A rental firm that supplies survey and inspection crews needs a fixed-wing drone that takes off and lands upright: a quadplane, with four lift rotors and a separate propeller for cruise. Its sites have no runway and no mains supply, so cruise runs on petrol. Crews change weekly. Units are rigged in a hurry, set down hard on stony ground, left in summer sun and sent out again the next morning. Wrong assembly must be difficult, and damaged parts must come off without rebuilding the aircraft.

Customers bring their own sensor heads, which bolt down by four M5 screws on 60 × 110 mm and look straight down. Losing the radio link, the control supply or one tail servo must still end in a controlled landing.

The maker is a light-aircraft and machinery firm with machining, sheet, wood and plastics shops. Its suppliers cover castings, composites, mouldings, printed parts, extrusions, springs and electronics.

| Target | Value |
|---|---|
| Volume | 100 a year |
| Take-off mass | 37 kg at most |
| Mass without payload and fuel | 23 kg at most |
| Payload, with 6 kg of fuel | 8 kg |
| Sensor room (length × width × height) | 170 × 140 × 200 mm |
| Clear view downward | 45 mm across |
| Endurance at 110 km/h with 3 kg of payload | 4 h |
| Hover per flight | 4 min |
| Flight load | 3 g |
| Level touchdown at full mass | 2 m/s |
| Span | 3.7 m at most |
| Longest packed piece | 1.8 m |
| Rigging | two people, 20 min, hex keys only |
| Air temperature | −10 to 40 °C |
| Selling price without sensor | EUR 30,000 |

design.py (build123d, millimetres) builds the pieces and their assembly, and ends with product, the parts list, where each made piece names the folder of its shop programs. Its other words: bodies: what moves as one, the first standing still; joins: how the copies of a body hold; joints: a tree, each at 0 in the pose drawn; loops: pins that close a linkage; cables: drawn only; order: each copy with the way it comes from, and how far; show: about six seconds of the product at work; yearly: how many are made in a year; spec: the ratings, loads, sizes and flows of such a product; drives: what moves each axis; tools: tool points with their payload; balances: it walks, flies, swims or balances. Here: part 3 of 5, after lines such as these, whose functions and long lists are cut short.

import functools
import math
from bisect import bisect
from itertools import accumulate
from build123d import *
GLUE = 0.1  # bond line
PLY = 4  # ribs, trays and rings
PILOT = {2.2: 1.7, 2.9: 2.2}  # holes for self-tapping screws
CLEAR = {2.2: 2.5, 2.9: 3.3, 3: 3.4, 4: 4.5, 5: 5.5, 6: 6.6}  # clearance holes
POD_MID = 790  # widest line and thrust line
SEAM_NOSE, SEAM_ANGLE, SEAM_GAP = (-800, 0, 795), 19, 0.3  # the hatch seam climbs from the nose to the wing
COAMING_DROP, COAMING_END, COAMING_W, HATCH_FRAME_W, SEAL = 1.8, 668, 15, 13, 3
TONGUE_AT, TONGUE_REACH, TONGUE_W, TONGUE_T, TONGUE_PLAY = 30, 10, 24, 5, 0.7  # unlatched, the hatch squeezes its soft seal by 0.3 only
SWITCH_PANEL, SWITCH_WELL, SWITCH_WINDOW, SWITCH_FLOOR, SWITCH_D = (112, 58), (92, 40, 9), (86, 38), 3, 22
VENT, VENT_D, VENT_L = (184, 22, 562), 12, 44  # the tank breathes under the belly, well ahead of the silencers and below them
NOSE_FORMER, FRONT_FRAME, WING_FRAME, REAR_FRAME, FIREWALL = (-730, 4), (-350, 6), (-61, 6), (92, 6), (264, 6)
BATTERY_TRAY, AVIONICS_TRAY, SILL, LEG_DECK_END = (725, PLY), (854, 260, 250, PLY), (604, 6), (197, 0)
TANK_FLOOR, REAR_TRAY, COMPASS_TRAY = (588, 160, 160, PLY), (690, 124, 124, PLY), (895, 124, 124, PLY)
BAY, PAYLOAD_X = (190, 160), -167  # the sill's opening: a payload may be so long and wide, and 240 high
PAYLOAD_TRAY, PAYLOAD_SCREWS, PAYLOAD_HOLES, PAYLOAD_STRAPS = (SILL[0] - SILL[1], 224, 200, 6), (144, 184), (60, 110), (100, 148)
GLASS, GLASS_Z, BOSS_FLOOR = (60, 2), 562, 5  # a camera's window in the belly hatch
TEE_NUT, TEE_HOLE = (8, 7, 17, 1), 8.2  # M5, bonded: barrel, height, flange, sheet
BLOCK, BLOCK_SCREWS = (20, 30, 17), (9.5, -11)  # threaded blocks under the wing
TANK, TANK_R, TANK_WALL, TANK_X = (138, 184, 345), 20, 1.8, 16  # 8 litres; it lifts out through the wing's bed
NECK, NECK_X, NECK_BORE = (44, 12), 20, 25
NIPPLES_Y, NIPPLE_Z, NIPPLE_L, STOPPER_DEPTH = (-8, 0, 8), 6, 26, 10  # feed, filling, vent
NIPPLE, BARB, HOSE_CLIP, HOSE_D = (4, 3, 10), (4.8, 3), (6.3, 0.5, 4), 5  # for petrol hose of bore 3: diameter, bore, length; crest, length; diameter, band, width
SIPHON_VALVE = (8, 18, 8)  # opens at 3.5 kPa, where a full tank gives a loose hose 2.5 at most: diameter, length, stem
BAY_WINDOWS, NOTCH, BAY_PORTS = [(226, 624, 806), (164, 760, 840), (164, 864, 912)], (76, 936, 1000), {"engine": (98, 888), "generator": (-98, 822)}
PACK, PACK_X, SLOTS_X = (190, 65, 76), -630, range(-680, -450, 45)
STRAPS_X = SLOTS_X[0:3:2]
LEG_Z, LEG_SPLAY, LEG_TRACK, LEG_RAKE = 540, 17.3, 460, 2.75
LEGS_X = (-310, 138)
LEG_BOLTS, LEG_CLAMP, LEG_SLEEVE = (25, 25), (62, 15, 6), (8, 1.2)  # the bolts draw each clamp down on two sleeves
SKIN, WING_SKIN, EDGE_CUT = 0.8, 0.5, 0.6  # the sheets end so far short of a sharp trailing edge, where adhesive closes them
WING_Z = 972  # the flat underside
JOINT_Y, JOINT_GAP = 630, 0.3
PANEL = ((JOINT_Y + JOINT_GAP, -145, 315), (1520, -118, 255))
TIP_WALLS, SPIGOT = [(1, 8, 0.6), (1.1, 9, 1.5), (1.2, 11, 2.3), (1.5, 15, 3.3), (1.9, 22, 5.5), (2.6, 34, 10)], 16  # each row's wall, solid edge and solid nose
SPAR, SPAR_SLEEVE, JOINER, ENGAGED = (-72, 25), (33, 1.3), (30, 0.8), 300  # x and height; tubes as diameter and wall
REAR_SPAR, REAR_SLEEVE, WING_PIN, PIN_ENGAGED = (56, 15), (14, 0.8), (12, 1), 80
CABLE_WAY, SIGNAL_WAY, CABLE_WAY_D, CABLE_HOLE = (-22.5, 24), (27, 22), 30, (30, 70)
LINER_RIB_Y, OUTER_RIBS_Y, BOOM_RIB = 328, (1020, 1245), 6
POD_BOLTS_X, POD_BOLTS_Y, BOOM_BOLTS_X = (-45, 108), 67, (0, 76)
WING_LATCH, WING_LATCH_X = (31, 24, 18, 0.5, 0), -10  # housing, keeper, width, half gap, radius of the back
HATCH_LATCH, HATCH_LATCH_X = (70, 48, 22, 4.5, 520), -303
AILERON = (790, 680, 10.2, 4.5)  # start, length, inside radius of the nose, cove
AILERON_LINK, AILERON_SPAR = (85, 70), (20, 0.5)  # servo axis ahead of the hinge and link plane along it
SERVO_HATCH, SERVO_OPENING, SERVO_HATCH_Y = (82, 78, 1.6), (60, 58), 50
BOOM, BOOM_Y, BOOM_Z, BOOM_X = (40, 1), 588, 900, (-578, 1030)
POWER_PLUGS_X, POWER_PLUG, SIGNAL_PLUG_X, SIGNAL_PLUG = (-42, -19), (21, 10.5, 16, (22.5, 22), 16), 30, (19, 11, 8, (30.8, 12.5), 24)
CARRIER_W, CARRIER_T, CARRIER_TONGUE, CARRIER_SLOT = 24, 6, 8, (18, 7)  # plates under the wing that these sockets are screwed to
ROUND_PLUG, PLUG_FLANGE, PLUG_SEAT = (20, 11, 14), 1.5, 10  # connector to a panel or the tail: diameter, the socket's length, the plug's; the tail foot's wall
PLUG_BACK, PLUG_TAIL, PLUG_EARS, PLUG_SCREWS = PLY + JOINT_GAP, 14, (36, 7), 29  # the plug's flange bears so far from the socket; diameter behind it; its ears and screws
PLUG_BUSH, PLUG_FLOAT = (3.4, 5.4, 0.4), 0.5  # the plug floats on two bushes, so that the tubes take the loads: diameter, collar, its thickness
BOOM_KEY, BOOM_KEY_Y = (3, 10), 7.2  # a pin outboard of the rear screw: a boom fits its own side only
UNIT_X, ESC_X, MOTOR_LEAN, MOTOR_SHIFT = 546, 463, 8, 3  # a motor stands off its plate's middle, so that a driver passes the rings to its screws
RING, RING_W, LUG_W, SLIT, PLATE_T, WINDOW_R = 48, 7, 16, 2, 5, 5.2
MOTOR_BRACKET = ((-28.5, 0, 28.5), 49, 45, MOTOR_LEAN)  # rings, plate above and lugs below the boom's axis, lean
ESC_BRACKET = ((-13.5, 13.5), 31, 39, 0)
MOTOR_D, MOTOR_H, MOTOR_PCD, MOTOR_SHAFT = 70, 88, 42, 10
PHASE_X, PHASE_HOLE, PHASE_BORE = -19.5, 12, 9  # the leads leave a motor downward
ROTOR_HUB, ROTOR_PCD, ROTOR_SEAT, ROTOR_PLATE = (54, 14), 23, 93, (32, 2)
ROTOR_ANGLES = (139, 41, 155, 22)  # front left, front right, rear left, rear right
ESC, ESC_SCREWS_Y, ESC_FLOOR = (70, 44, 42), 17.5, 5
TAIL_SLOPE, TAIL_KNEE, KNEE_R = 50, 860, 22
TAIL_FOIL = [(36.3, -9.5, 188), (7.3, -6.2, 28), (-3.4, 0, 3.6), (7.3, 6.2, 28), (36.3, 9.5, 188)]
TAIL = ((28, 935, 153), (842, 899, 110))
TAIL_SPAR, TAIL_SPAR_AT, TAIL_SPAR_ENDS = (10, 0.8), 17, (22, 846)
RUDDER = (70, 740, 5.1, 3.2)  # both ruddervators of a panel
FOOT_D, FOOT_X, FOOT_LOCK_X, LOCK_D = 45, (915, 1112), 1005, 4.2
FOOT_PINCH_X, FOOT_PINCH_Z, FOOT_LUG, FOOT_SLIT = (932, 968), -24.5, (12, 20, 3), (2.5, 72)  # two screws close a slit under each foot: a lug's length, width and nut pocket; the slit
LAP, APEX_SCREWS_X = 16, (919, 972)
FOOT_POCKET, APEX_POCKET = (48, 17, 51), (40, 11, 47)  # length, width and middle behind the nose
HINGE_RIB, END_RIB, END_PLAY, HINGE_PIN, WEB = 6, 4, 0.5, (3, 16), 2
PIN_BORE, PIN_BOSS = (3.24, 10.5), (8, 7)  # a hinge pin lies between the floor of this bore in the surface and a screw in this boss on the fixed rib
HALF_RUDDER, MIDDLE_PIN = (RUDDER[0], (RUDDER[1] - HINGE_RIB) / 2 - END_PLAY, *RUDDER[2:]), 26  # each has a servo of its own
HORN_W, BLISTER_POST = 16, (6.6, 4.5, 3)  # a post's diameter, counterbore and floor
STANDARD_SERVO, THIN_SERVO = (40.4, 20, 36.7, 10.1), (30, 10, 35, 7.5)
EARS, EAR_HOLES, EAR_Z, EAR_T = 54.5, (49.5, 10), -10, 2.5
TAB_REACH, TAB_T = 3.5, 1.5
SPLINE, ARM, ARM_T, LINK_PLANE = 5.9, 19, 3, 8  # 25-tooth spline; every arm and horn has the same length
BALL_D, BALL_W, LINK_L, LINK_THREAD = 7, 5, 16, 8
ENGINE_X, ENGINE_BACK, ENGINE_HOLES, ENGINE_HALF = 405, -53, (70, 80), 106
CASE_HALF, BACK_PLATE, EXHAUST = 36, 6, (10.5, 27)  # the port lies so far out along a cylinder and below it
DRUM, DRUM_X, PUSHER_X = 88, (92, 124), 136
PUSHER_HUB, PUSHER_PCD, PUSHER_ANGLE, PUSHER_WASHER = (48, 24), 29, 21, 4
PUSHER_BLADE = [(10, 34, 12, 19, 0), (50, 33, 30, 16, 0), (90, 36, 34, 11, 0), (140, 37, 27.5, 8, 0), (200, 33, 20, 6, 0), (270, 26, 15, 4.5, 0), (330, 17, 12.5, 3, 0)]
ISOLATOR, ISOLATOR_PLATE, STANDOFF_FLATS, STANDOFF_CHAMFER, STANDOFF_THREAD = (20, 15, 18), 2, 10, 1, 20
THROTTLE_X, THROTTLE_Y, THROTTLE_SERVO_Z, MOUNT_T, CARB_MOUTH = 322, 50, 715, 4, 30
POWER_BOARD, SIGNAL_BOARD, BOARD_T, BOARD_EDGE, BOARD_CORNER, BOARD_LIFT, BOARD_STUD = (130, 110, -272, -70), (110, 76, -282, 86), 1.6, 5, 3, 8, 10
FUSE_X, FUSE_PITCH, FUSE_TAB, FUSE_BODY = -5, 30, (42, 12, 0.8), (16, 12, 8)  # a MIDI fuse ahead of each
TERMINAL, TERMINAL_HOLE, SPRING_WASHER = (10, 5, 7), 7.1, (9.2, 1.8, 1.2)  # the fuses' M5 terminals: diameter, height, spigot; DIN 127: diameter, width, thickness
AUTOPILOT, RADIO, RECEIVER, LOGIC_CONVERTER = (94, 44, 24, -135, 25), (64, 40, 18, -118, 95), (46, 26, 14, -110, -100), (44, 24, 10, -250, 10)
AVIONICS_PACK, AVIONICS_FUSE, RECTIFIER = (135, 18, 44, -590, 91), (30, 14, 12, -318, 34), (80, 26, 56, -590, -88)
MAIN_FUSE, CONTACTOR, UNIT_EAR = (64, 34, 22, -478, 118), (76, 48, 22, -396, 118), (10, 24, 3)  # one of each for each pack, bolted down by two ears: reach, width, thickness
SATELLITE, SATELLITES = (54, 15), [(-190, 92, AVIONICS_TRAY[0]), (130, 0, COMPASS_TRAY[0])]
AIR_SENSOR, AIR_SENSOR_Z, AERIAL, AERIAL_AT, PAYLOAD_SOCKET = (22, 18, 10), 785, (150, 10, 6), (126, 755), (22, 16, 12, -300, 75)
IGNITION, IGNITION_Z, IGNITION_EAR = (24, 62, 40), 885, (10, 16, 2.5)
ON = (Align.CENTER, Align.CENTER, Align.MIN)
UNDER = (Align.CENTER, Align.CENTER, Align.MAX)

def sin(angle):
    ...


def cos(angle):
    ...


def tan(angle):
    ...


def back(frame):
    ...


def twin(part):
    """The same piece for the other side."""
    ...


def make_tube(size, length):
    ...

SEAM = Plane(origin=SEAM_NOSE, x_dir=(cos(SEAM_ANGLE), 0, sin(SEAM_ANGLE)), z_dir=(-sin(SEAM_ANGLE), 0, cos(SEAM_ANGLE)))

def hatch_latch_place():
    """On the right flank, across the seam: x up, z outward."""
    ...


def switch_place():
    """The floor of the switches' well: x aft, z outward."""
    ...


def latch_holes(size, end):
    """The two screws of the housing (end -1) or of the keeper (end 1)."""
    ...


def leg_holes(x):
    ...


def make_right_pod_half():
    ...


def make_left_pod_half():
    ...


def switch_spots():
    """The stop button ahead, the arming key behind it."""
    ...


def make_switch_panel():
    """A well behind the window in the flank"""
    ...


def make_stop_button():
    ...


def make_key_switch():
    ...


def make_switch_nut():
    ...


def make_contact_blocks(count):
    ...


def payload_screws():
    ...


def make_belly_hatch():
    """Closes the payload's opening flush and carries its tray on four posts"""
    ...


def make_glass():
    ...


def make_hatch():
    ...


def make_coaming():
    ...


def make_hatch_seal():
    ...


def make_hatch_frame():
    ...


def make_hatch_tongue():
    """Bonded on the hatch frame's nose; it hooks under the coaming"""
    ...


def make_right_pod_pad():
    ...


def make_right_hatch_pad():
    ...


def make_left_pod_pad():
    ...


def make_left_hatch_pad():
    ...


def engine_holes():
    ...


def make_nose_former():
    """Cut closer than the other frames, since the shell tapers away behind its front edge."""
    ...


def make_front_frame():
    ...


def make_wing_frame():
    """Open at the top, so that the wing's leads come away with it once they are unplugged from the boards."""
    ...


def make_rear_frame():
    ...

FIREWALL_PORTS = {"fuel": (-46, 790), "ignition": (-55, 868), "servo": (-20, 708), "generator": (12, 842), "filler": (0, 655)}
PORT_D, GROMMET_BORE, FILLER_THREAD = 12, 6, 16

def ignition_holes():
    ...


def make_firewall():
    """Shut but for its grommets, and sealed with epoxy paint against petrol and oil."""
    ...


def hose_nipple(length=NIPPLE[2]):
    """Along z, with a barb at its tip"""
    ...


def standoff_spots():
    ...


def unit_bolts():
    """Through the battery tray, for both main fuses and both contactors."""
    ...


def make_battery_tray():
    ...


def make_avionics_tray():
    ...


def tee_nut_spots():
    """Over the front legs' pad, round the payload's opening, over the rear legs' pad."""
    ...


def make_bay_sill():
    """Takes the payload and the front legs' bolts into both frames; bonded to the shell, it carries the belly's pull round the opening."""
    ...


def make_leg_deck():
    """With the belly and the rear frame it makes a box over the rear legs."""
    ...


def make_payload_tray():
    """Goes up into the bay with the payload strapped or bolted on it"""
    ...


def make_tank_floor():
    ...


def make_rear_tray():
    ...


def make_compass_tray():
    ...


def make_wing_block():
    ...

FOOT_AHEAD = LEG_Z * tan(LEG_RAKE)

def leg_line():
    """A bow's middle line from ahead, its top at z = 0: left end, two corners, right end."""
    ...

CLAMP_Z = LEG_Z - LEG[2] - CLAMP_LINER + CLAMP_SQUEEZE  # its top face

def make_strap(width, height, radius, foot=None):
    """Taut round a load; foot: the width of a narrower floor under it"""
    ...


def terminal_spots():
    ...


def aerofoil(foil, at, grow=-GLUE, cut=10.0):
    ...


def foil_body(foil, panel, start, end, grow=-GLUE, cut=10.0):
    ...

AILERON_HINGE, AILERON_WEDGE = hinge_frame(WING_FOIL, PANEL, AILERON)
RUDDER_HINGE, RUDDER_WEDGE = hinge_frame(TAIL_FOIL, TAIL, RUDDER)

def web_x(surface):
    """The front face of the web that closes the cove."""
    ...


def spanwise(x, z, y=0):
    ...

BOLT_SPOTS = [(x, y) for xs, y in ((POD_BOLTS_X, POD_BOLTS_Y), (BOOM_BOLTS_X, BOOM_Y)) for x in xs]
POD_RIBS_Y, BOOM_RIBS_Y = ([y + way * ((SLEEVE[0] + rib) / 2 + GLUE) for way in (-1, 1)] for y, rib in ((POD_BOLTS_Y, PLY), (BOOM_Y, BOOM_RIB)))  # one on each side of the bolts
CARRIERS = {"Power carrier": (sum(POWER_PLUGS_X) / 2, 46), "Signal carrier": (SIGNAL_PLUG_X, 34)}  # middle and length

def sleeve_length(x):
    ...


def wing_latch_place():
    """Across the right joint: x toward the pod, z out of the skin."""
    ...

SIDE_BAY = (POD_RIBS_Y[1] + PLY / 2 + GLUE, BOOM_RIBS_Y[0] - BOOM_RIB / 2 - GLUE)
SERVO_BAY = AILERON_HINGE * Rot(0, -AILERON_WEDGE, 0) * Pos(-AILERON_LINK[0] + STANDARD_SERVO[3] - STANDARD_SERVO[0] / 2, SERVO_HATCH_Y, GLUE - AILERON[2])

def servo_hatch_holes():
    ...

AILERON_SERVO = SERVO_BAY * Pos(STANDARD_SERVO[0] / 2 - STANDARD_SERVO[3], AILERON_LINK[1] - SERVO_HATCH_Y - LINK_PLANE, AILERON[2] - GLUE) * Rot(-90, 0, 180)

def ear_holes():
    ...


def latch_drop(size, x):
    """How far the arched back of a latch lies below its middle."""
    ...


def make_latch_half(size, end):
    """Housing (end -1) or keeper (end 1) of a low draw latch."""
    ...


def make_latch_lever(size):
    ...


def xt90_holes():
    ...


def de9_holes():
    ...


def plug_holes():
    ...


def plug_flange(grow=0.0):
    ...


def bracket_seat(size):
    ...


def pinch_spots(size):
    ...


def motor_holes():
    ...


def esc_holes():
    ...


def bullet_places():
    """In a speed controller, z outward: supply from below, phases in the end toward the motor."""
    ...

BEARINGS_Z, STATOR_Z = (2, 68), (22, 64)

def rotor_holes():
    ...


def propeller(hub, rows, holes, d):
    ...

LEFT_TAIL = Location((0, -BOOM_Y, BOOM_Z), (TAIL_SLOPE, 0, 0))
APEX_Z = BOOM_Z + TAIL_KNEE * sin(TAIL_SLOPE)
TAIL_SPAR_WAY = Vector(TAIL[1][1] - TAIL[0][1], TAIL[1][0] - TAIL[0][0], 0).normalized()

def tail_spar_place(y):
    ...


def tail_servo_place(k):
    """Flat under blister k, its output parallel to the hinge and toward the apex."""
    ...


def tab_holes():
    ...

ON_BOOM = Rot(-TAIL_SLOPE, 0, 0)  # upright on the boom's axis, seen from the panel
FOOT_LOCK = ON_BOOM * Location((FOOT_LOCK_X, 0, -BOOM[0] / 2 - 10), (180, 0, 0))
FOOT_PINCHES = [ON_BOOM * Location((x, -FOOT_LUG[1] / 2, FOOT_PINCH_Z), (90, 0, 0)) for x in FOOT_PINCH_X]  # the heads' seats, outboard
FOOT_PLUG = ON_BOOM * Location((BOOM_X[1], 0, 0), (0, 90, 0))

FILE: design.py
@functools.cache
def make_left_tail_foot():
    """A slit collar that is pinched on the boom. The lock screw behind the slit sets its place, and holds it should the pinch be forgotten."""
    (nose, end), r, root = FOOT_X, FOOT_D / 2, TAIL[0][0]
    (lug, across, pocket), hollow = FOOT_LUG, end - 14 - BOOM_X[1] - PLUG_SEAT
    with BuildPart() as foot:
        with BuildSketch():
            with BuildLine():
                Polyline((end, 0), (nose, 0), (nose, r - 1.2), (nose + 15, r), (end - 16, r))
                TangentArc((end - 16, r), (end, 9), tangent=(1, 0))
                Line((end, 9), (end, 0))
            make_face()
        revolve(axis=Axis.X)
        add(foil_body(TAIL_FOIL, TAIL, 0, root - GLUE, SKIN, EDGE_CUT))
        add(foil_body(TAIL_FOIL, TAIL, root - 2, root + SPIGOT))
        with Locations(FOOT_LOCK):
            Cylinder(5.5, 12, align=UNDER)
            Hole(2.5, 8.5)
            Hole(CLEAR[4] / 2, 14)
        with BuildSketch(*FOOT_PINCHES):  # lugs
            Circle(lug / 2)
            Rectangle(lug, lug, align=(Align.CENTER, Align.MIN))
        extrude(amount=-across)
        with Locations(*FOOT_PINCHES):
            Cylinder(4.75, r, align=ON, mode=Mode.SUBTRACT)  # room for the washer
            Hole(CLEAR[4] / 2, 2 * across)
        with BuildSketch(*[at * Pos(0, 0, pocket - across) for at in FOOT_PINCHES]):
            RegularPolygon(3.65, 6, major_radius=False)  # holds an M4 nut
        extrude(amount=-r, mode=Mode.SUBTRACT)
        with BuildSketch(ON_BOOM * Pos(nose, 0, 0)):
            SlotOverall(2 * FOOT_SLIT[1], FOOT_SLIT[0])
        extrude(amount=-FOOT_D, mode=Mode.SUBTRACT)
        with Locations(Location((nose, 0, 0), (0, 90, 0))):
            Cylinder(BOOM[0] / 2 + 0.2, BOOM_X[1] - nose, align=ON, mode=Mode.SUBTRACT)  # the boom stops on a wall, which holds the plug
            Cone(BOOM[0] / 2 + 0.5, BOOM[0] / 2, 1, align=ON, mode=Mode.SUBTRACT)
        extrude(FOOT_PLUG * plug_flange(PLUG_FLOAT), amount=PLUG_BACK, mode=Mode.SUBTRACT)
        with Locations(FOOT_PLUG * Pos(0, 0, PLUG_SEAT)):
            Hole(PLUG_TAIL / 2 + PLUG_FLOAT + GLUE, PLUG_SEAT)
            with Locations(*plug_holes()):
                Hole(PILOT[2.2] / 2, PLUG_SEAT)
            Cylinder(r - 1.8, hollow, align=ON, mode=Mode.SUBTRACT)
            with Locations((0, 0, hollow)):
                Cone(r - 1.8, r / 2, 12, align=ON, mode=Mode.SUBTRACT)
        with Locations((BOOM_X[1] + 2, ROUND_PLUG[0] / 2 + 4, 0)):
            Box(36, 120, 7, align=(Align.CENTER, Align.MIN, Align.CENTER), mode=Mode.SUBTRACT)  # cable way
        with Locations(tail_spar_place(TAIL_SPAR_ENDS[0])):
            Cylinder(TAIL_SPAR[0] / 2 + GLUE, 60, align=ON, mode=Mode.SUBTRACT)
        with BuildSketch(spanwise(TAIL[0][1] + FOOT_POCKET[2], 0, r + 1)):
            SlotOverall(*FOOT_POCKET[:2])
        extrude(amount=2 * SPIGOT, mode=Mode.SUBTRACT)
    return foot.part


def make_right_tail_foot():
    return twin(make_left_tail_foot())


def apex_half(upper):
    """Plugs into a panel, bends level and laps over or under the other half; y = 0 is the centre line."""
    panel = Pos(0, 0, -APEX_Z) * LEFT_TAIL
    at, bend = TAIL[1], TAIL_KNEE - KNEE_R * tan(TAIL_SLOPE / 2)
    level = -BOOM_Y + TAIL_KNEE * cos(TAIL_SLOPE) + KNEE_R * tan(TAIL_SLOPE / 2)
    section = Pos(0, -at[0], 0) * aerofoil(TAIL_FOIL, at, SKIN, EDGE_CUT)
    with BuildPart() as half:
        extrude(Pos(0, level, 0) * section, amount=LAP - level, dir=(0, 1, 0))
        revolve(Pos(0, level, 0) * section, Axis((0, level, -KNEE_R), (1, 0, 0)), TAIL_SLOPE)
        extrude(panel * Pos(0, bend, 0) * section, amount=bend - at[0] - GLUE, dir=-Plane(panel).y_dir)
        extrude(panel * Pos(TAIL_SPAR_WAY) * aerofoil(TAIL_FOIL, at), amount=SPIGOT, dir=-(panel * Pos(TAIL_SPAR_WAY)).position + panel.position)
        with Locations((at[1], -LAP - GLUE, 0)):
            Box(400, 3 * LAP, 40, align=(Align.CENTER, Align.MIN, Align.MAX if upper else Align.MIN), mode=Mode.SUBTRACT)
        with Locations(panel * tail_spar_place(TAIL_SPAR_ENDS[1] + 0.5)):
            Cylinder(TAIL_SPAR[0] / 2 + GLUE, 60, align=UNDER, mode=Mode.SUBTRACT)
        with BuildSketch(panel * spanwise(at[1] + APEX_POCKET[2], 0, bend + 4)):
            SlotOverall(*APEX_POCKET[:2])
        extrude(amount=-3 * SPIGOT, mode=Mode.SUBTRACT)
        with BuildSketch(spanwise(at[1] + APEX_POCKET[2], 0, LAP - 2)):  # hollow between the screws too
            SlotOverall(*APEX_POCKET[:2])
        extrude(amount=level - LAP, mode=Mode.SUBTRACT)
        with Locations(*[(x, 0, 0) for x in APEX_SCREWS_X]):
            Hole(CLEAR[3] / 2 if upper else 2)
        if upper:
            with Locations(*[(x, 0, 3) for x in APEX_SCREWS_X]):
                Cylinder(4, 20, align=ON, mode=Mode.SUBTRACT)
    return half.part


def make_left_apex():
    return apex_half(True)


def make_right_apex():
    return twin(apex_half(False))


# ---------------------------------------------------------------- servos and linkages


def servo_case(size):
    length, width, height, axis = size
    with BuildPart() as case:
        with Locations((length / 2 - axis, 0, 0)):
            Box(length, width, height, align=UNDER)
        fillet(case.edges().filter_by(Axis.Z), 1)
        Hole(SPLINE / 2 + 0.05, 6)
    return case.part


def make_standard_servo():
    with BuildPart() as servo:
        add(servo_case(STANDARD_SERVO))
        with Locations((STANDARD_SERVO[0] / 2 - STANDARD_SERVO[3], 0, EAR_Z)):
            Box(EARS, STANDARD_SERVO[1] - 2, EAR_T, align=ON)
        with Locations(*ear_holes()):
            Hole(2.2)
    return servo.part


def make_thin_servo():
    with BuildPart() as servo:
        add(servo_case(THIN_SERVO))
        with Locations((THIN_SERVO[0] / 2 - THIN_SERVO[3], 0, -THIN_SERVO[2] / 2)):
            Box(THIN_SERVO[0] + 2 * TAB_REACH + 6, TAB_T, 8)
        with Locations(*tab_holes()):
            Hole(CLEAR[2.2] / 2)
    return servo.part


def make_arm(spindle, d=SPLINE):
    """An output spindle with its arm along x; the ball of the link bears on the arm's outer face."""
    face = LINK_PLANE - BALL_W / 2
    with BuildPart() as arm:
        with BuildSketch(Plane.XY.offset(face)):
            Circle(4.5)
            with Locations((ARM, 0)):
                Circle(3.5)
            Polygon((0, -4.5), (ARM, -3.5), (ARM, 3.5), (0, 4.5), align=None)
            with Locations((ARM, 0)):
                Circle(1.5, mode=Mode.SUBTRACT)  # M3
        extrude(amount=-ARM_T)
        with Locations((0, 0, face)):
            Cylinder(4.4, face - 0.3, align=UNDER)
            Cylinder(d / 2, face + spindle, align=UNDER)
    return arm.part


def make_ball_link():
    with BuildPart() as link:
        Cylinder(BALL_D / 2 + 1, BALL_W - 1.5)
        with Locations(Location((BALL_D / 2, 0, 0), (0, 90, 0))):
            Cone(1.7, 2.4, LINK_L - LINK_THREAD - BALL_D / 2 - 1, align=ON)
        with Locations(Location((LINK_L, 0, 0), (0, 90, 0))):
            Cylinder(2.4, LINK_THREAD + 1, align=UNDER)
            Cylinder(1.5, LINK_THREAD, align=UNDER, mode=Mode.SUBTRACT)  # M3
        Sphere(BALL_D / 2 + 0.03, mode=Mode.SUBTRACT)
    return link.part


def make_link_ball():
    with BuildPart() as ball:
        Sphere(BALL_D / 2)
        Box(BALL_D, BALL_D, BALL_W, mode=Mode.INTERSECT)
        Hole(1.52)
    return ball.part


def make_throttle_mount():
    """Bonded to the firewall; drawn round the servo that it carries."""
    low = THIN_SERVO[1] / 2 + GLUE
    with BuildPart() as mount:
        with Locations((THIN_SERVO[0] / 2 - THIN_SERVO[3], low + MOUNT_T, -THIN_SERVO[2] / 2)):
            Box(THIN_SERVO[0] + 16, low + MOUNT_T - TAB_T / 2, 24, align=(Align.CENTER, Align.MAX, Align.CENTER))
        with Locations((THIN_SERVO[0] / 2 - THIN_SERVO[3], 0, 0)):
            Box(THIN_SERVO[0] + 0.5, 2 * low, 100, mode=Mode.SUBTRACT)
        with Locations(*tab_holes()):
            Hole(PILOT[2.2] / 2, 20)
    return mount.part

# ---------------------------------------------------------------- engine; the origin is on the crank between the cylinders

STANDOFF_L = ENGINE_X + ENGINE_BACK - back(FIREWALL) - ISOLATOR[1]
ALONG_X = Rot(0, 90, 0)
FUEL_INLET = Location((THROTTLE_X - ENGINE_X + 14, -18, 0), (90, 0, 0))  # on the carburettor's left


def make_crankcase():
    with BuildPart() as case:
        with BuildSketch():
            Polygon((ENGINE_BACK, 0), (ENGINE_BACK, 28), (-36, 33), (38, 33), (48, 24), (DRUM_X[0] - 1, 20), (DRUM_X[0] - 1, 8.55), (40, 8.55), (40, 0), align=None)
        revolve(axis=Axis.X)
        Box(58, 2 * CASE_HALF, 56)
        with BuildSketch(Plane.YZ.offset(ENGINE_BACK)):
            RectangleRounded(ENGINE_HOLES[0] + 16, ENGINE_HOLES[1] + 16, 8)
            with GridLocations(*ENGINE_HOLES, 2, 2):
                Circle(CLEAR[6] / 2, mode=Mode.SUBTRACT)
        extrude(amount=BACK_PLATE)
    return case.part


def make_cylinder():
    """z runs outward from the crankcase, x along the crank."""
    height = ENGINE_HALF - CASE_HALF
    with BuildPart() as barrel:
        Box(56, 2 * EXHAUST[1], 5, align=ON)
        Box(30, 2 * EXHAUST[1], EXHAUST[0] + 5.5, align=ON)
        Cylinder(23, height - 8, align=ON)
        with BuildSketch(*[Plane.XY.offset(z) for z in range(16, height - 12, 6)]):
            RectangleRounded(68, 84, 16)
        extrude(amount=2)
        with BuildSketch(Plane.XY.offset(height - 14)):
            RectangleRounded(56, 72, 16)
        extrude(amount=14)
        with Locations((0, 0, height)):
            with GridLocations(8, 0, 6, 1):
                Box(4, 90, 16, mode=Mode.SUBTRACT)  # fins of the head
            Hole(10, 8)
    return barrel.part


def make_plug_cap():
    with BuildPart() as cap:
        Cylinder(8, 20, align=ON)
        fillet(cap.edges().group_by(Axis.Z)[-1], 4)
        with Locations(Location((0, 0, 13.5), (0, -90, 0))):
            Cylinder(4.5, 20, align=ON)
    return cap.part


def make_silencer():
    """Hangs under its cylinder: the origin is at the exhaust port."""
    with BuildPart() as can:
        with Locations((0, 20, -22)):
            Box(90, 66, 58, align=UNDER)
        fillet(can.edges(), 8)
        Box(26, 10, 24, align=UNDER)
        with Locations((0, 20, -72)):
            Cylinder(8, 36, align=UNDER)
            Hole(7, 36)
    return can.part


def make_carburettor():
    x = THROTTLE_X - ENGINE_X
    with BuildPart() as carb:
        with Locations((ENGINE_BACK, 0, 0)):
            Box(ENGINE_BACK - x + 14, 36, 36, align=(Align.MAX, Align.CENTER, Align.CENTER))
        with Locations(Location((x - 14, 0, 0), (0, -90, 0))):
            Cone(10, 14, CARB_MOUTH - 14, align=ON)
            Cone(8, 12.5, CARB_MOUTH - 14, align=ON, mode=Mode.SUBTRACT)
        with Locations(spanwise(x, 0)):
            Cylinder(6, THROTTLE_Y - LINK_PLANE, align=ON)
            Cylinder(2.05, THROTTLE_Y, align=ON, mode=Mode.SUBTRACT)
        with Locations(FUEL_INLET):
            add(hose_nipple())
            Cylinder(NIPPLE[1] / 2, NIPPLE[2], align=ON, mode=Mode.SUBTRACT)
    return carb.part


def make_air_filter():
    """Its rubber neck is stretched over the carburettor's mouth; x = 0 at that mouth"""
    with BuildPart() as air_filter:
        with Locations(Location((3, 0, 0), (0, -90, 0))):
            Cylinder(21, 17, align=ON)
            fillet(air_filter.edges().sort_by(Axis.X)[0], 6)
            Cone(13, 13.75, 3, align=ON, mode=Mode.SUBTRACT)
            Cylinder(12.5, 11, align=ON, mode=Mode.SUBTRACT)
    return air_filter.part


def pusher_holes():
    return [(PUSHER_PCD / 2 * cos(a), PUSHER_PCD / 2 * sin(a)) for a in range(45, 360, 90)]


def make_crank():
    """z is the crank's axis."""
    with BuildPart() as crank:
        with BuildSketch(Plane.XZ):
            Polygon((0, 41), (8.5, 41), (8.5, DRUM_X[1]), (22, DRUM_X[1]), (22, PUSHER_X), (MOTOR_SHAFT / 2, PUSHER_X), (MOTOR_SHAFT / 2, PUSHER_X + 30), (0, PUSHER_X + 30), align=None)
        revolve(axis=Axis.Z)
        with Locations(*[(*p, PUSHER_X) for p in pusher_holes()]):
            Hole(2.5, PUSHER_X - DRUM_X[1])  # M5
    return crank.part


def make_generator():
    with BuildPart() as drum:
        with Locations((0, 0, DRUM_X[0])):
            Cylinder(DRUM / 2, DRUM_X[1] - DRUM_X[0], align=ON)
        fillet(drum.edges(), 3)
        Hole(8.5, DRUM_X[1])
    return drum.part


def make_pusher():
    return propeller(PUSHER_HUB, PUSHER_BLADE, pusher_holes(), 5.2)


def make_isolator_plate():
    with BuildPart() as plate:
        Cylinder(ISOLATOR[0] / 2 - 0.3, ISOLATOR_PLATE, align=ON)
        Cylinder(3, ISOLATOR[2], align=UNDER)  # M6
        chamfer(plate.edges().group_by(Axis.Z)[0], 0.7)
    return plate.part


def make_isolator_rubber():
    with BuildPart() as rubber:
        Cylinder(ISOLATOR[0] / 2, ISOLATOR[1] - 2 * ISOLATOR_PLATE)
    return rubber.part


def make_engine_standoff():
    with BuildPart() as post:
        Cylinder(STANDOFF_FLATS / 2 + STANDOFF_CHAMFER - 0.2, STANDOFF_L, align=ON)
        chamfer(post.edges().filter_by(GeomType.CIRCLE), STANDOFF_CHAMFER)
        with BuildSketch():
            RegularPolygon(STANDOFF_FLATS / 2, 6, major_radius=False)
        extrude(amount=STANDOFF_L, mode=Mode.INTERSECT)
        Hole(2.5)
        with Locations((0, 0, STANDOFF_L), Rot(180, 0, 0)):
            Hole(3, STANDOFF_THREAD)  # M6
    return post.part


# ---------------------------------------------------------------- standard parts


def make_cap_screw(d, length):  # ISO 4762
    with BuildPart() as screw:
        Cylinder(d / 2, length, align=UNDER)
        Cylinder({3: 5.5, 4: 7, 5: 8.5, 6: 10}[d] / 2, d, align=ON)
        with BuildSketch(Plane.XY.offset(d)):
            RegularPolygon({3: 2.5, 4: 3, 5: 4, 6: 5}[d] / 2, 6, major_radius=False)
        extrude(amount=-0.55 * d, mode=Mode.SUBTRACT)
    return screw.part


def make_round_screw(d, length):  # ISO 7380 button head, or a pan-head tapping screw
    head, height, point = {3: (5.7, 1.65, 0.4), 4: (7.6, 2.2, 0.5), 5: (9.5, 2.75, 0.6), 2.2: (4.2, 1.8, 1.8), 2.9: (5.5, 2.4, 2.3), 3.5: (6.6, 2.9, 2.8)}[d]
    with BuildPart() as screw:
        with BuildSketch(Plane.XZ):
            tip = d / 2 - min(point, 0.4 * d)
            Polygon((0, -length), (tip, -length), (d / 2, point - length), (d / 2, 0), (head / 2, 0), (head / 2, 0.35 * height), (head / 4, height), (0, height), align=None)
        revolve(axis=Axis.Z)
        with BuildSketch(Plane.XY.offset(height)):
            RegularPolygon(d / 3, 6, major_radius=False)
        extrude(amount=-0.6 * height, mode=Mode.SUBTRACT)
    return screw.part


def make_lock_nut(d):  # ISO 10511
    flats, body, height = {3: (5.5, 2.4, 4), 4: (7, 3.2, 5), 6: (10, 5.2, 7)}[d]
    with BuildPart() as nut:
        with BuildSketch():
            RegularPolygon(flats / 2, 6, major_radius=False)
        extrude(amount=body)
        Cylinder(0.45 * flats, height, align=ON)
        Hole(d / 2)
    return nut.part


def make_washer(d):  # ISO 7089
    outside, bore, thickness = {4: (9, 4.3, 0.8), 6: (12, 6.4, 1.6)}[d]
    return make_tube((outside, (outside - bore) / 2), thickness)


def make_spring_washer():  # DIN 127, pressed flat
    return make_tube(SPRING_WASHER[:2], SPRING_WASHER[2])


def make_tee_nut():
    barrel, height, flange, sheet = TEE_NUT
    with BuildPart() as nut:
        Cylinder(flange / 2, sheet, align=ON)
        with Locations((0, 0, sheet)):
            Cylinder(barrel / 2, height, align=UNDER)
        with PolarLocations((flange + barrel) / 4, 4):
            Hole(1)  # the adhesive keys in these
        Hole(2.5)  # M5
    return nut.part


def make_insert(d, length):
    with BuildPart() as insert:
        Cylinder(d / 2 + 0.5, length, align=UNDER)
        Hole(d / 2)
    return insert.part


def make_rod(d, length, align=UNDER):
    with BuildPart() as rod:
        Cylinder(d / 2, length, align=align)
        chamfer(rod.edges().filter_by(GeomType.CIRCLE), 0.3)
    return rod.part


def make_board_standoff():
    with BuildPart() as standoff:
        with BuildSketch():
            RegularPolygon(2.75, 6, major_radius=False)
        extrude(amount=BOARD_LIFT)
        Cylinder(1.5, BOARD_STUD, align=UNDER)
        with Locations((0, 0, BOARD_LIFT)):
            Hole(1.5, 6)
    return standoff.part


# ---------------------------------------------------------------- places; pairs are left, then right


def mirrored(place):
    plane = Plane(place)
    return Plane(*[Vector(v.X, -v.Y, v.Z) for v in (plane.origin, plane.x_dir, plane.z_dir)]).location


def both(*places):
    """These places and their mirror images, the left ones first."""
    others = [mirrored(p) for p in places]
    return [*places, *others] if places[0].position.Y < 0 else [*others, *places]


def both_turned(*places):
    """The same for pieces that are alike above and below their chord."""
    return [*places, *[mirrored(p) * OVER for p in places]] if places[0].position.Y < 0 else [*[mirrored(p) * OVER for p in places], *places]


def sided(name, *places):
    """A left and a right piece that mirror each other."""
    pair = both(*places)
    return {f"Left {name}": pair[:len(places)], f"Right {name}": pair[len(places):]}


OVER, ABOUT = Rot(180, 0, 0), Rot(0, 0, 180)
POD, WING = SEAM.location, Pos(0, 0, WING_Z + WING_SKIN)
BLOCK_SPOTS = [Pos(x, side * POD_BOLTS_Y, WING_Z) for x in POD_BOLTS_X for side in (-1, 1)]
BLOCK_SEATS = [at * Pos(-BLOCK[0] / 2 - WING_FRAME[1], way * BLOCK_SCREWS[0], BLOCK_SCREWS[1]) * Rot(0, -90, 0) for at in BLOCK_SPOTS for way in (-1, 1)]
LEG_SPOTS = [spot for x in LEGS_X for spot in leg_holes(x)]
BOWS = [Pos(x, 0, LEG_Z) * turn for x, turn in zip(LEGS_X, (Rot(), ABOUT))]
FEET = [bow * Pos(-FOOT_AHEAD, 0, 0) * Plane(origin=end, x_dir=(1, 0, 0), z_dir=corner - end).location for bow in BOWS for end, corner in (leg_line()[:2], leg_line()[:1:-1])]
LEG_CLAMPS = [Pos(x, way * LEG_BOLTS[1], CLAMP_Z) for x in LEGS_X for way in (-1, 1)]
STOP_BUTTON, KEY_SWITCH = (switch_place() * Pos(*p) for p in switch_spots())
FACING_FORE = Rot(0, -90, 0)
TANK_BASE = Pos(TANK_X, 0, TANK_FLOOR[0])
FIRE_SEATS = [Pos(back(FIREWALL), y, z) * ALONG_X for y, z in engine_holes()]
ENGINE = Pos(ENGINE_X, 0, POD_MID)
STOPPER, FILLER = TANK_BASE * Pos(NECK_X, 0, TANK[2] + NECK[1]), Pos(back(FIREWALL), *FIREWALL_PORTS["filler"]) * ALONG_X
SIPHON = STOPPER * Pos(0, NIPPLES_Y[0], -STOPPER_DEPTH)
# Tips of the nipples: the stopper's three; the carburettor's, the filler valve's and the vent valve's, which these lead to; the one in the tank
NIPPLE_TIPS = [*[STOPPER * Pos(NIPPLE_L, y, NIPPLE_Z) * ALONG_X for y in NIPPLES_Y],
               *[root * Pos(0, 0, NIPPLE[2]) for root in (ENGINE * FUEL_INLET, FILLER * Pos(0, 0, -FILLER_THREAD) * OVER, Pos(VENT) * Pos(0, 0, VENT_L), SIPHON * Pos(0, 0, -SIPHON_VALVE[1]) * OVER)]]
POWER_BOARD_TOP = Pos(*POWER_BOARD[2:], AVIONICS_TRAY[0] + BOARD_LIFT + BOARD_T)
TERMINALS, UNIT_BOLTS = [POWER_BOARD_TOP * Pos(*p) for p in terminal_spots()], [Pos(x, y, BATTERY_TRAY[0]) for x, y in unit_bolts()]
CRANK = ENGINE * ALONG_X * Rot(0, 0, PUSHER_ANGLE)
CYLINDERS = both(ENGINE * spanwise(0, 0, CASE_HALF))
BOOMS = both(Pos(0, BOOM_Y, BOOM_Z))
UNITS = [boom * turn for turn in (Rot(), ABOUT) for boom in BOOMS]  # front left, front right, rear left, rear right
MOTOR_RINGS, ESC_RINGS = ([unit * Pos(-x, 0, 0) for unit in UNITS] for x in (UNIT_X, ESC_X))
MOTORS, ESCS = [at * bracket_seat(MOTOR_BRACKET) * Pos(MOTOR_SHIFT, 0, 0) for at in MOTOR_RINGS], [at * bracket_seat(ESC_BRACKET) for at in ESC_RINGS]
BELLS = [at * Rot(0, 0, angle) for at, angle in zip(MOTORS, ROTOR_ANGLES)]
HUBS = [at * Pos(0, 0, ROTOR_SEAT) for at in BELLS]
HATCH_LATCHES, WING_LATCHES = both(hatch_latch_place()), both(WING * wing_latch_place())
PYLON_PLUGS, SIGNAL_PLUGS = (both(*[Pos(x, BOOM_Y, WING_Z - CARRIER_T) for x in xs]) for xs in (POWER_PLUGS_X, [SIGNAL_PLUG_X]))
ROUND_PLUGS = both(WING * spanwise(*CABLE_WAY, JOINT_Y - PLY), Pos(BOOM_X[1], BOOM_Y, BOOM_Z) * ALONG_X)  # at the wing's joint, in the boom's end
PLUG_BUSHES = [at * Pos(x, y, PLUG_BACK) * OVER for at in ROUND_PLUGS for x, y in plug_holes()]
TAIL_PINCHES = both(*[LEFT_TAIL * at for at in FOOT_PINCHES])
AILERON_AXIS, RUDDER_AXIS = WING * AILERON_HINGE, LEFT_TAIL * RUDDER_HINGE
RUDDER_AXES, RUDDER_MIDDLE = [RUDDER_AXIS, RUDDER_AXIS * Pos(0, RUDDER[1] - HALF_RUDDER[1], 0)], RUDDER_AXIS * Pos(0, RUDDER[1] / 2, 0)
TAIL_SERVOS = [LEFT_TAIL * tail_servo_place(k) for k in (0, 1)]
JOINER_Y, PIN_Y = JOINT_Y - ENGAGED, JOINT_Y - PIN_ENGAGED
JOINER_L, PIN_L = sum(AILERON[:2]) + 10 - JOINER_Y, AILERON[0] - PIN_Y
TAIL_SPAR_L = round((TAIL_SPAR_ENDS[1] - TAIL_SPAR_ENDS[0]) / TAIL_SPAR_WAY.Y)


def ends_of(axis, surface):
    return [axis, axis * Pos(0, surface[1], 0) * OVER]


def surface_places(name, surface, *axes):
    return {f"{name} skin": both(*[axis * Pos(0, surface[1] / 2, 0) for axis in axes]), f"{name} rib": both_turned(*[end for axis in axes for end in ends_of(axis, surface)]),
            f"{name} spar": both(*[axis * spanwise(0, 0, END_RIB + 0.5) for axis in axes])}


def cove_places(web, pin, surface, axis):
    pins = both(*[end * spanwise(0, 0, -END_PLAY - HINGE_RIB) for end in ends_of(axis, surface)])
    return {web: both(axis * Pos(web_x(surface) + WEB / 2, surface[1] / 2, 0)), pin: pins, f"{pin} screw": [at * OVER * Pos(0, 0, PIN_BOSS[1]) for at in pins]}


# Each linkage is a parallelogram. Its frames: the servo's arm, and the arm or horn that this moves; z along the axes, x along the arms.
THROTTLE_SERVO = Plane(origin=(back(FIREWALL) + THIN_SERVO[1] / 2 + MOUNT_T + 2 * GLUE, THROTTLE_Y - LINK_PLANE, THROTTLE_SERVO_Z), x_dir=(0, 0, -1), z_dir=(0, 1, 0)).location
THROTTLE_REACH = Vector(THROTTLE_X, THROTTLE_Y - LINK_PLANE, POD_MID) - THROTTLE_SERVO.position
THROTTLE_ARM = Plane(origin=THROTTLE_SERVO.position, x_dir=Vector(0, 1, 0).cross(THROTTLE_REACH), z_dir=(0, 1, 0)).location
AILERON_ARM = WING * AILERON_SERVO * Rot(0, 0, -90)
TAIL_ARMS = [at * Rot(0, 0, 90) for at in TAIL_SERVOS]
TAIL_LINKS = [-(RUDDER_HINGE.inverse() * tail_servo_place(k)).position.X for k in (0, 1)]
ARMS = [*both(AILERON_ARM), *both(*TAIL_ARMS), THROTTLE_ARM]  # left and right aileron, two left and two right in the tail, throttle
CRANKS = [*both(AILERON_ARM * Pos(0, -AILERON_LINK[0], 0)), *both(*[at * Pos(0, -reach, 0) for at, reach in zip(TAIL_ARMS, TAIL_LINKS)]), Pos(THROTTLE_REACH) * THROTTLE_ARM]
EYES = [(arm * Pos(ARM, 0, LINK_PLANE), crank * Pos(ARM, 0, LINK_PLANE)) for arm, crank in zip(ARMS, CRANKS)]
LINKS = [Plane(origin=a.position, x_dir=b.position - a.position, z_dir=Plane(a).z_dir).location for pair in EYES for a, b in (pair, pair[::-1])]
ROD_LENGTHS = [round((a.position - b.position).length) - 2 * (LINK_L - LINK_THREAD) - 2 for a, b in EYES]
RODS = [link * Pos((a.position - b.position).length / 2 - length / 2, 0, 0) * Rot(0, -90, 0) for link, (a, b), length in zip(LINKS[::2], EYES, ROD_LENGTHS)]
HORN_Y = LINK_PLANE - (BALL_W + ARM_T) / 2
AILERON_HORN = AILERON_AXIS * Pos(0, AILERON_LINK[1] - LINK_PLANE + HORN_Y, 0)
TAIL_HORNS = both(*[at * Rot(90, 0, 0) * Pos(reach, HORN_Y, 0) for at, reach in zip(TAIL_SERVOS, TAIL_LINKS)])

AT = {
    # pod
    "Left pod half": [POD], "Right pod half": [POD], "Hatch": [POD], "Coaming": [POD * Pos(0, 0, -COAMING_DROP - PLY)], "Hatch seal": [POD * Pos(0, 0, -COAMING_DROP)],
    "Hatch frame": [POD * Pos(0, 0, SEAM_GAP)], "Hatch tongue": [POD * Pos(TONGUE_AT, 0, 0)], **sided("pod pad", hatch_latch_place()), **sided("hatch pad", hatch_latch_place()),
    "Hatch latch": HATCH_LATCHES, "Hatch latch lever": HATCH_LATCHES, "Hatch keeper": HATCH_LATCHES,
    **{name: [at * Pos(x, y, 2 - latch_drop(HATCH_LATCH, x)) for at in HATCH_LATCHES for x, y in latch_holes(HATCH_LATCH, end)] for name, end in (("Hatch latch screw", -1), ("Hatch keeper screw", 1))},
    **{name: [Pos(frame[0], 0, 0)] for name, frame in (("Nose former", NOSE_FORMER), ("Front frame", FRONT_FRAME), ("Wing frame", WING_FRAME), ("Rear frame", REAR_FRAME), ("Firewall", FIREWALL))},
    **{name: [Pos(0, 0, size[0])] for name, size in (("Battery tray", BATTERY_TRAY), ("Avionics tray", AVIONICS_TRAY), ("Bay sill", SILL), ("Leg deck", SILL), ("Tank floor", TANK_FLOOR),
                                                     ("Rear tray", REAR_TRAY), ("Compass tray", COMPASS_TRAY))},
    "Tee nut": [Pos(x, y, SILL[0]) for x, y in tee_nut_spots()], "Payload tray": [Pos(PAYLOAD_X, 0, PAYLOAD_TRAY[0])], "Belly hatch": [Pos(PAYLOAD_X, 0, 0)], "Glass": [Pos(PAYLOAD_X, 0, GLASS_Z)],
    "Payload strap": [Pos(PAYLOAD_X + way * PAYLOAD_STRAPS[0] / 2, 0, PAYLOAD_TRAY[0] - PAYLOAD_TRAY[3] / 2) for way in (-1, 1)],
    "Payload screw": [Pos(PAYLOAD_X + x, y, PAYLOAD_TRAY[0] - PAYLOAD_TRAY[3] - BOSS_FLOOR) * OVER for x, y in payload_screws()],
    "Switch panel": [switch_place()], "Stop button": [STOP_BUTTON], "Stop nut": [STOP_BUTTON * Pos(0, 0, -SWITCH_FLOOR)], "Stop contacts": [STOP_BUTTON],
    "Key switch": [KEY_SWITCH], "Key nut": [KEY_SWITCH * Pos(0, 0, -SWITCH_FLOOR)], "Key contacts": [KEY_SWITCH],
    "Wing block": BLOCK_SPOTS, "Block washer": BLOCK_SEATS, "Block screw": [at * Pos(0, 0, 0.8) for at in BLOCK_SEATS],
    **{f"{end} {name}": [Pos(x, 0, LEG_Z)] for end, x in zip(("Front", "Rear"), LEGS_X) for name in ("belly pad", "nut pad")},
    "Leg": BOWS, "Leg foot": FEET, "Leg clamp": LEG_CLAMPS, "Clamp liner": LEG_CLAMPS, "Leg sleeve": [Pos(x, y, CLAMP_Z) for x, y in LEG_SPOTS],
    "Leg bolt": [Pos(x, y, CLAMP_Z - LEG_CLAMP[2]) * OVER for x, y in LEG_SPOTS], "Vent valve": [Pos(VENT)],
    "Tank": [TANK_BASE], "Tank stopper": [STOPPER], "Tank strap": [TANK_BASE * Pos(-NECK_X, 0, (TANK[2] - PLY) / 2)], "Anti-siphon valve": [SIPHON],
    "Hose clip": [tip * Pos(0, 0, -BARB[1] - HOSE_CLIP[2] - 0.5) for tip in NIPPLE_TIPS], "Vapour wall": [Pos(back(WING_FRAME), 0, 0)], "Notch seal": [Pos(WING_FRAME[0], 0, 0)],
    "Bay grommet": [Pos(WING_FRAME[0], *port) * ALONG_X for port in BAY_PORTS.values()],
    # supply and avionics
    "Lift pack": both(Pos(PACK_X, PACK[1] / 2, BATTERY_TRAY[0])), "Pack strap": [Pos(x, 0, BATTERY_TRAY[0] + (PACK[2] - PLY) / 2) for x in STRAPS_X],
    "Avionics strap": [Pos(*AVIONICS_PACK[3:], BATTERY_TRAY[0] + (AVIONICS_PACK[2] - PLY) / 2)], "Avionics pack": [Pos(*AVIONICS_PACK[3:], BATTERY_TRAY[0])], "Rectifier": [Pos(*RECTIFIER[3:], BATTERY_TRAY[0])],
    **{name: [Pos(*size[3:], AVIONICS_TRAY[0])] for name, size in (("Autopilot", AUTOPILOT), ("Telemetry radio", RADIO), ("Receiver", RECEIVER), ("Logic converter", LOGIC_CONVERTER),
                                                                    ("Avionics fuse", AVIONICS_FUSE))},
    "Main fuse": both(Pos(*MAIN_FUSE[3:], BATTERY_TRAY[0])), "Contactor": both(Pos(*CONTACTOR[3:], BATTERY_TRAY[0])), "Satellite receiver": [Pos(at) for at in SATELLITES],
    "Unit screw": [at * Pos(0, 0, UNIT_EAR[2]) for at in UNIT_BOLTS], "Unit washer": [at * OVER * Pos(0, 0, PLY) for at in UNIT_BOLTS], "Unit nut": [at * OVER * Pos(0, 0, PLY + 0.8) for at in UNIT_BOLTS],
    "Fuse terminal": TERMINALS, "Lift fuse": [at * Pos(FUSE_PITCH / 2, 0, TERMINAL[1]) for at in TERMINALS[::2]], "Fuse washer": [at * Pos(0, 0, TERMINAL[1] + FUSE_TAB[2]) for at in TERMINALS],
    "Fuse screw": [at * Pos(0, 0, TERMINAL[1] + FUSE_TAB[2] + SPRING_WASHER[2]) for at in TERMINALS],
    "Air-data sensor": [Pos(NOSE_FORMER[0], 0, AIR_SENSOR_Z) * FACING_FORE * ABOUT], "Aerial": [Pos(WING_FRAME[0], *AERIAL_AT) * FACING_FORE], "Payload socket": [Pos(*PAYLOAD_SOCKET[3:], SILL[0])],
    "Power board": [Pos(*POWER_BOARD[2:], AVIONICS_TRAY[0] + BOARD_LIFT)], "Signal board": [Pos(*SIGNAL_BOARD[2:], AVIONICS_TRAY[0] + BOARD_LIFT)],
    "Board standoff": [Pos(x, y, AVIONICS_TRAY[0]) for x, y in standoff_spots()], "Standoff nut": [Pos(x, y, AVIONICS_TRAY[0] - PLY) * OVER for x, y in standoff_spots()],
    "Board screw": [Pos(x, y, AVIONICS_TRAY[0] + BOARD_LIFT + BOARD_T) for x, y in standoff_spots()],
    # engine
    "Isolator plate": [at * turn for at in FIRE_SEATS for turn in (Rot(), Pos(0, 0, ISOLATOR[1]) * OVER)], "Isolator rubber": [at * Pos(0, 0, ISOLATOR[1] / 2) for at in FIRE_SEATS],
    "Isolator washer": [at * OVER * Pos(0, 0, FIREWALL[1]) for at in FIRE_SEATS], "Isolator nut": [at * OVER * Pos(0, 0, FIREWALL[1] + 1.6) for at in FIRE_SEATS],
    "Engine standoff": [at * Pos(0, 0, ISOLATOR[1]) for at in FIRE_SEATS], "Engine screw": [at * Pos(0, 0, ISOLATOR[1] + STANDOFF_L + BACK_PLATE) for at in FIRE_SEATS],
    "Crankcase": [ENGINE], "Carburettor": [ENGINE], "Cylinder": CYLINDERS, "Plug cap": [at * Pos(0, 0, ENGINE_HALF - CASE_HALF - 8) for at in CYLINDERS],
    "Silencer": [ENGINE * turn * Pos(0, CASE_HALF + EXHAUST[0], -EXHAUST[1]) for turn in (ABOUT, Rot())], "Crank": [CRANK], "Generator": [CRANK], "Throttle arm": CRANKS[-1:],
    "Pusher": [CRANK * Pos(0, 0, PUSHER_X + PUSHER_HUB[1]) * OVER], "Pusher washer": [CRANK * Pos(0, 0, PUSHER_X + PUSHER_HUB[1])],
    "Pusher screw": [CRANK * Pos(x, y, PUSHER_X + PUSHER_HUB[1] + PUSHER_WASHER) for x, y in pusher_holes()],
    "Ignition": [Pos(back(FIREWALL) + IGNITION[0] / 2, 0, IGNITION_Z - IGNITION[2] / 2)], "Ignition screw": [Pos(back(FIREWALL) + IGNITION_EAR[2], y, z) * ALONG_X for y, z in ignition_holes()],
    "Air filter": [Pos(THROTTLE_X - CARB_MOUTH, 0, POD_MID)],
    "Throttle mount": [THROTTLE_SERVO], "Grommet": [Pos(FIREWALL[0], *port) * ALONG_X for name, port in FIREWALL_PORTS.items() if name != "filler"],
    "Filler valve": [FILLER], "Filler nut": [Pos(FIREWALL[0], *FIREWALL_PORTS["filler"]) * FACING_FORE],
    # centre wing
    "Centre skin": [WING], "Spar sleeve": [WING * spanwise(*SPAR, -JOINT_Y)], "Rear sleeve": [WING * spanwise(*REAR_SPAR, -JOINT_Y)],
    "Centre rib": both(*[WING * Pos(0, y, 0) for y in (*POD_RIBS_Y, JOINT_Y - PLY / 2)]), "Middle liner": [WING],
    **{name: both(WING * Pos(0, y, 0)) for name, y in (("Side liner", sum(SIDE_BAY) / 2), ("Liner rib", LINER_RIB_Y), ("Boom rib", BOOM_RIBS_Y[0]), ("Outer boom rib", BOOM_RIBS_Y[1]))},
    **{f"Crush sleeve {k}": both(Pos(x, y, WING_Z)) for k, (x, y) in zip("ABCD", BOLT_SPOTS)},
    **{name: both(*[Pos(x, y, WING_Z + sleeve_length(x)) for x, y in BOLT_SPOTS[k::2]]) for k, name in enumerate(("Long thumb screw", "Short thumb screw"))},
    **{name: both(WING * Pos(0, (wing_latch_place() * Pos(latch_holes(WING_LATCH, end)[0][0], 0)).position.Y, 0)) for name, end in (("Keeper pad", 1), ("Latch pad", -1))},
    "Wing latch": WING_LATCHES, "Wing latch lever": WING_LATCHES, "Wing keeper": WING_LATCHES,
    **{name: [at * Pos(x, y, 2) for at in WING_LATCHES for x, y in latch_holes(WING_LATCH, end)] for name, end in (("Wing latch screw", -1), ("Wing keeper screw", 1))},
    # outer panels
    **sided("panel skin", WING), **sided("wing tip", WING), **sided("inner hinge rib", WING), **sided("outer hinge rib", WING), **sided("servo hatch", WING * SERVO_BAY),
    **sided("root liner", WING), **sided("outer liner", WING),
    "Root rib": both(WING * Pos(0, PANEL[0][0] + PLY / 2, 0)), **{f"Panel rib {k}": both(WING * Pos(0, y, 0)) for k, y in zip("AB", OUTER_RIBS_Y)},
    "Joiner": both(WING * spanwise(*SPAR, JOINER_Y)), "Wing pin": both(WING * spanwise(*REAR_SPAR, PIN_Y)), "Servo frame": both(WING * SERVO_BAY),
    "Servo hatch screw": both(*[WING * SERVO_BAY * Pos(x, y, -SERVO_HATCH[2]) * OVER for x, y in servo_hatch_holes()]),
    "Aileron servo": both(WING * AILERON_SERVO), "Aileron servo screw": both(*[WING * AILERON_SERVO * Pos(x, y, z + EAR_T) for x, y, z in ear_holes()]),
    **surface_places("Aileron", AILERON, AILERON_AXIS), **cove_places("Aileron web", "Aileron pin", AILERON, AILERON_AXIS),
    "Aileron horn": both(AILERON_HORN * Rot(0, -AILERON_WEDGE, 0)), "Aileron block": both(AILERON_HORN),
    # booms and lift units
    "Boom": BOOMS, "Pylon": BOOMS, "Boom plug": [at * Pos(BOOM_X[0], 0, 0) * FACING_FORE for at in BOOMS],
    "Saddle": [at * Pos(x, 0, 0) * turn for at, turn in zip(BOOMS, (ABOUT, Rot())) for x in BOOM_BOLTS_X], "Boom key": both(Pos(BOOM_BOLTS_X[1], BOOM_Y + BOOM_KEY_Y, WING_Z - BOOM_KEY[1] / 2)),
    "Port bush": ESC_RINGS, "Pylon socket": PYLON_PLUGS, "Pylon plug": PYLON_PLUGS, "Signal socket": SIGNAL_PLUGS, "Signal plug": SIGNAL_PLUGS,
    **{name: both(Pos(x, BOOM_Y, WING_Z - CARRIER_T)) for name, (x, _) in CARRIERS.items()},
    **{name: [at * Pos(x, y, -PLUG_FLANGE) * OVER for at in places for x, y in holes] for name, places, holes in (("Pylon socket screw", PYLON_PLUGS, xt90_holes()), ("Signal socket screw", SIGNAL_PLUGS, de9_holes()))},
    "Round socket": ROUND_PLUGS, "Round plug": ROUND_PLUGS, "Plug bush": PLUG_BUSHES, "Plug screw": [at * Pos(0, 0, PLUG_FLANGE + GLUE + PLUG_BUSH[2]) for at in PLUG_BUSHES],
    "Bullet plug": [at * place for at in ESCS for place in bullet_places()], "Phase bush": [at * Pos(PHASE_X, 0, -PLATE_T) for at in MOTORS],
    "Bracket lock screw": [at * spanwise(0, 0, RING / 2) for at in MOTOR_RINGS], "Motor bracket": MOTOR_RINGS, "Controller bracket": ESC_RINGS, "Speed controller": ESCS,
    "Motor pinch screw": [at * spanwise(*spot, LUG_W / 2) for at in MOTOR_RINGS for spot in pinch_spots(MOTOR_BRACKET)],
    "Controller pinch screw": [at * spanwise(*spot, LUG_W / 2) for at in ESC_RINGS for spot in pinch_spots(ESC_BRACKET)],
    "Motor screw": [at * Pos(x, y, -PLATE_T) * OVER for at in MOTORS for x, y in motor_holes()], "Controller screw": [at * Pos(x, y, ESC_FLOOR) for at in ESCS for x, y in esc_holes()],
    "Motor base": MOTORS, "Motor stator": MOTORS, "Motor winding": MOTORS, "Motor bearing": [at * Pos(0, 0, z) for at in MOTORS for z in BEARINGS_Z],
    "Motor bell": BELLS, "Motor magnets": BELLS, "Motor shaft": BELLS, "Anticlockwise rotor": HUBS[1:3], "Clockwise rotor": HUBS[::3],
    "Hub plate": [at * Pos(0, 0, ROTOR_HUB[1]) for at in HUBS], "Rotor screw": [at * Pos(x, y, ROTOR_HUB[1] + ROTOR_PLATE[1]) for at in HUBS for x, y in rotor_holes()],

    # tail
    **{name: places for part in ("tail skin", "tail foot", "lower servo tray", "upper servo tray", "lower blister", "upper blister") for name, places in sided(part, LEFT_TAIL).items()},
    "Lower tail rib": both_turned(LEFT_TAIL), "Upper tail rib": both_turned(LEFT_TAIL), "Tail spar": both(LEFT_TAIL * tail_spar_place(TAIL_SPAR_ENDS[0])),
    "Left apex": [Pos(0, 0, APEX_Z)], "Right apex": [Pos(0, 0, APEX_Z)], "Apex insert": [Pos(x, 0, APEX_Z) for x in APEX_SCREWS_X], "Apex screw": [Pos(x, 0, APEX_Z + 3) for x in APEX_SCREWS_X],
    "Foot insert": both(LEFT_TAIL * FOOT_LOCK), "Foot screw": both(LEFT_TAIL * FOOT_LOCK),
    "Foot washer": TAIL_PINCHES, "Foot pinch screw": [at * Pos(0, 0, 0.8) for at in TAIL_PINCHES], "Foot nut": [at * OVER * Pos(0, 0, FOOT_LUG[1] - FOOT_LUG[2]) for at in TAIL_PINCHES],
    **surface_places("Ruddervator", HALF_RUDDER, *RUDDER_AXES), **cove_places("Tail web", "Ruddervator pin", RUDDER, RUDDER_AXIS),
    "Ruddervator horn": TAIL_HORNS, "Ruddervator block": TAIL_HORNS, "Middle hinge": both(RUDDER_MIDDLE), "Middle pin": both(RUDDER_MIDDLE * spanwise(0, 0, -MIDDLE_PIN / 2)),
    # servos and linkages
    "Thin servo": [*both(*TAIL_SERVOS), THROTTLE_SERVO], "Thin servo screw": [THROTTLE_SERVO * hole for hole in tab_holes()],
    "Blister screw": both(*[at * hole * Pos(0, 0, BLISTER_POST[2]) for at in TAIL_SERVOS for hole in tab_holes()]),
    "Aileron servo arm": ARMS[:2], "Thin servo arm": ARMS[2:], "Ball link": LINKS, "Link ball": LINKS,
    "Aileron pushrod": RODS[:2], "Lower pushrod": RODS[2:6:2], "Upper pushrod": RODS[3:6:2], "Throttle pushrod": RODS[6:],
    "Arm screw": [at * Pos(0, 0, BALL_W / 2) for at in (*LINKS[::2], LINKS[-1])], "Horn screw": [at * Pos(0, 0, BALL_W / 2) for at in LINKS[1:-1:2]],
    "Horn nut": [at * OVER * Pos(0, 0, BALL_W / 2 + ARM_T) for at in LINKS[1:-1:2]],
}


def placed(name, part):
    return [place * part for place in AT[name]]


if __name__ == "__main__":
    assembly = Compound(children=[
        *placed("Left pod half", make_left_pod_half()),  # Left pod half
        *placed("Right pod half", make_right_pod_half()),  # Right pod half
        *placed("Hatch", make_hatch()),  # Hatch
        *placed("Coaming", make_coaming()),  # Coaming
        *placed("Hatch seal", make_hatch_seal()),  # Hatch seal
        *placed("Hatch frame", make_hatch_frame()),  # Hatch frame
        *placed("Hatch tongue", make_hatch_tongue()),  # Hatch tongue
        *placed("Left pod pad", make_left_pod_pad()),  # Left pod pad
        *placed("Right pod pad", make_right_pod_pad()),  # Right pod pad
        *placed("Left hatch pad", make_left_hatch_pad()),  # Left hatch pad
        *placed("Right hatch pad", make_right_hatch_pad()),  # Right hatch pad
        *placed("Hatch latch", make_latch_half(HATCH_LATCH, -1)),  # Hatch latch
        *placed("Hatch latch lever", make_latch_lever(HATCH_LATCH)),  # Hatch latch lever
        *placed("Hatch keeper", make_latch_half(HATCH_LATCH, 1)),  # Hatch keeper
        *placed("Hatch latch screw", make_round_screw(2.9, 13)),  # Hatch latch screw
        *placed("Hatch keeper screw", make_round_screw(2.9, 13)),  # Hatch keeper screw
        *placed("Nose former", make_nose_former()),  # Nose former
        *placed("Front frame", make_front_frame()),  # Front frame
        *placed("Wing frame", make_wing_frame()),  # Wing frame
        *placed("Rear frame", make_rear_frame()),  # Rear frame
        *placed("Firewall", make_firewall()),  # Firewall
        *placed("Battery tray", make_battery_tray()),  # Battery tray
        *placed("Avionics tray", make_avionics_tray()),  # Avionics tray
        *placed("Bay sill", make_bay_sill()),  # Bay sill
        *placed("Leg deck", make_leg_deck()),  # Leg deck
        *placed("Tee nut", make_tee_nut()),  # Tee nut
        *placed("Payload tray", make_payload_tray()),  # Payload tray
        *placed("Payload strap", make_strap(PAYLOAD_STRAPS[1], PAYLOAD_TRAY[3], 0.1)),  # Payload strap
        *placed("Belly hatch", make_belly_hatch()),  # Belly hatch
        *placed("Glass", make_glass()),  # Glass
        *placed("Payload screw", make_cap_screw(5, 16)),  # Payload screw
        *placed("Tank floor", make_tank_floor()),  # Tank floor
        *placed("Rear tray", make_rear_tray()),  # Rear tray
        *placed("Compass tray", make_compass_tray()),  # Compass tray
        *placed("Switch panel", make_switch_panel()),  # Switch panel
        *placed("Stop button", make_stop_button()),  # Stop button
        *placed("Stop nut", make_switch_nut()),  # Stop nut
        *placed("Stop contacts", make_contact_blocks(3)),  # Stop contacts
        *placed("Key switch", make_key_switch()),  # Key switch
        *placed("Key nut", make_switch_nut()),  # Key nut
        *placed("Key contacts", make_contact_blocks(2)),  # Key contacts
        *placed("Wing block", make_wing_block()),  # Wing block
        *placed("Block washer", make_washer(4)),  # Block washer
        *placed("Block screw", make_cap_screw(4, 20)),  # Block screw
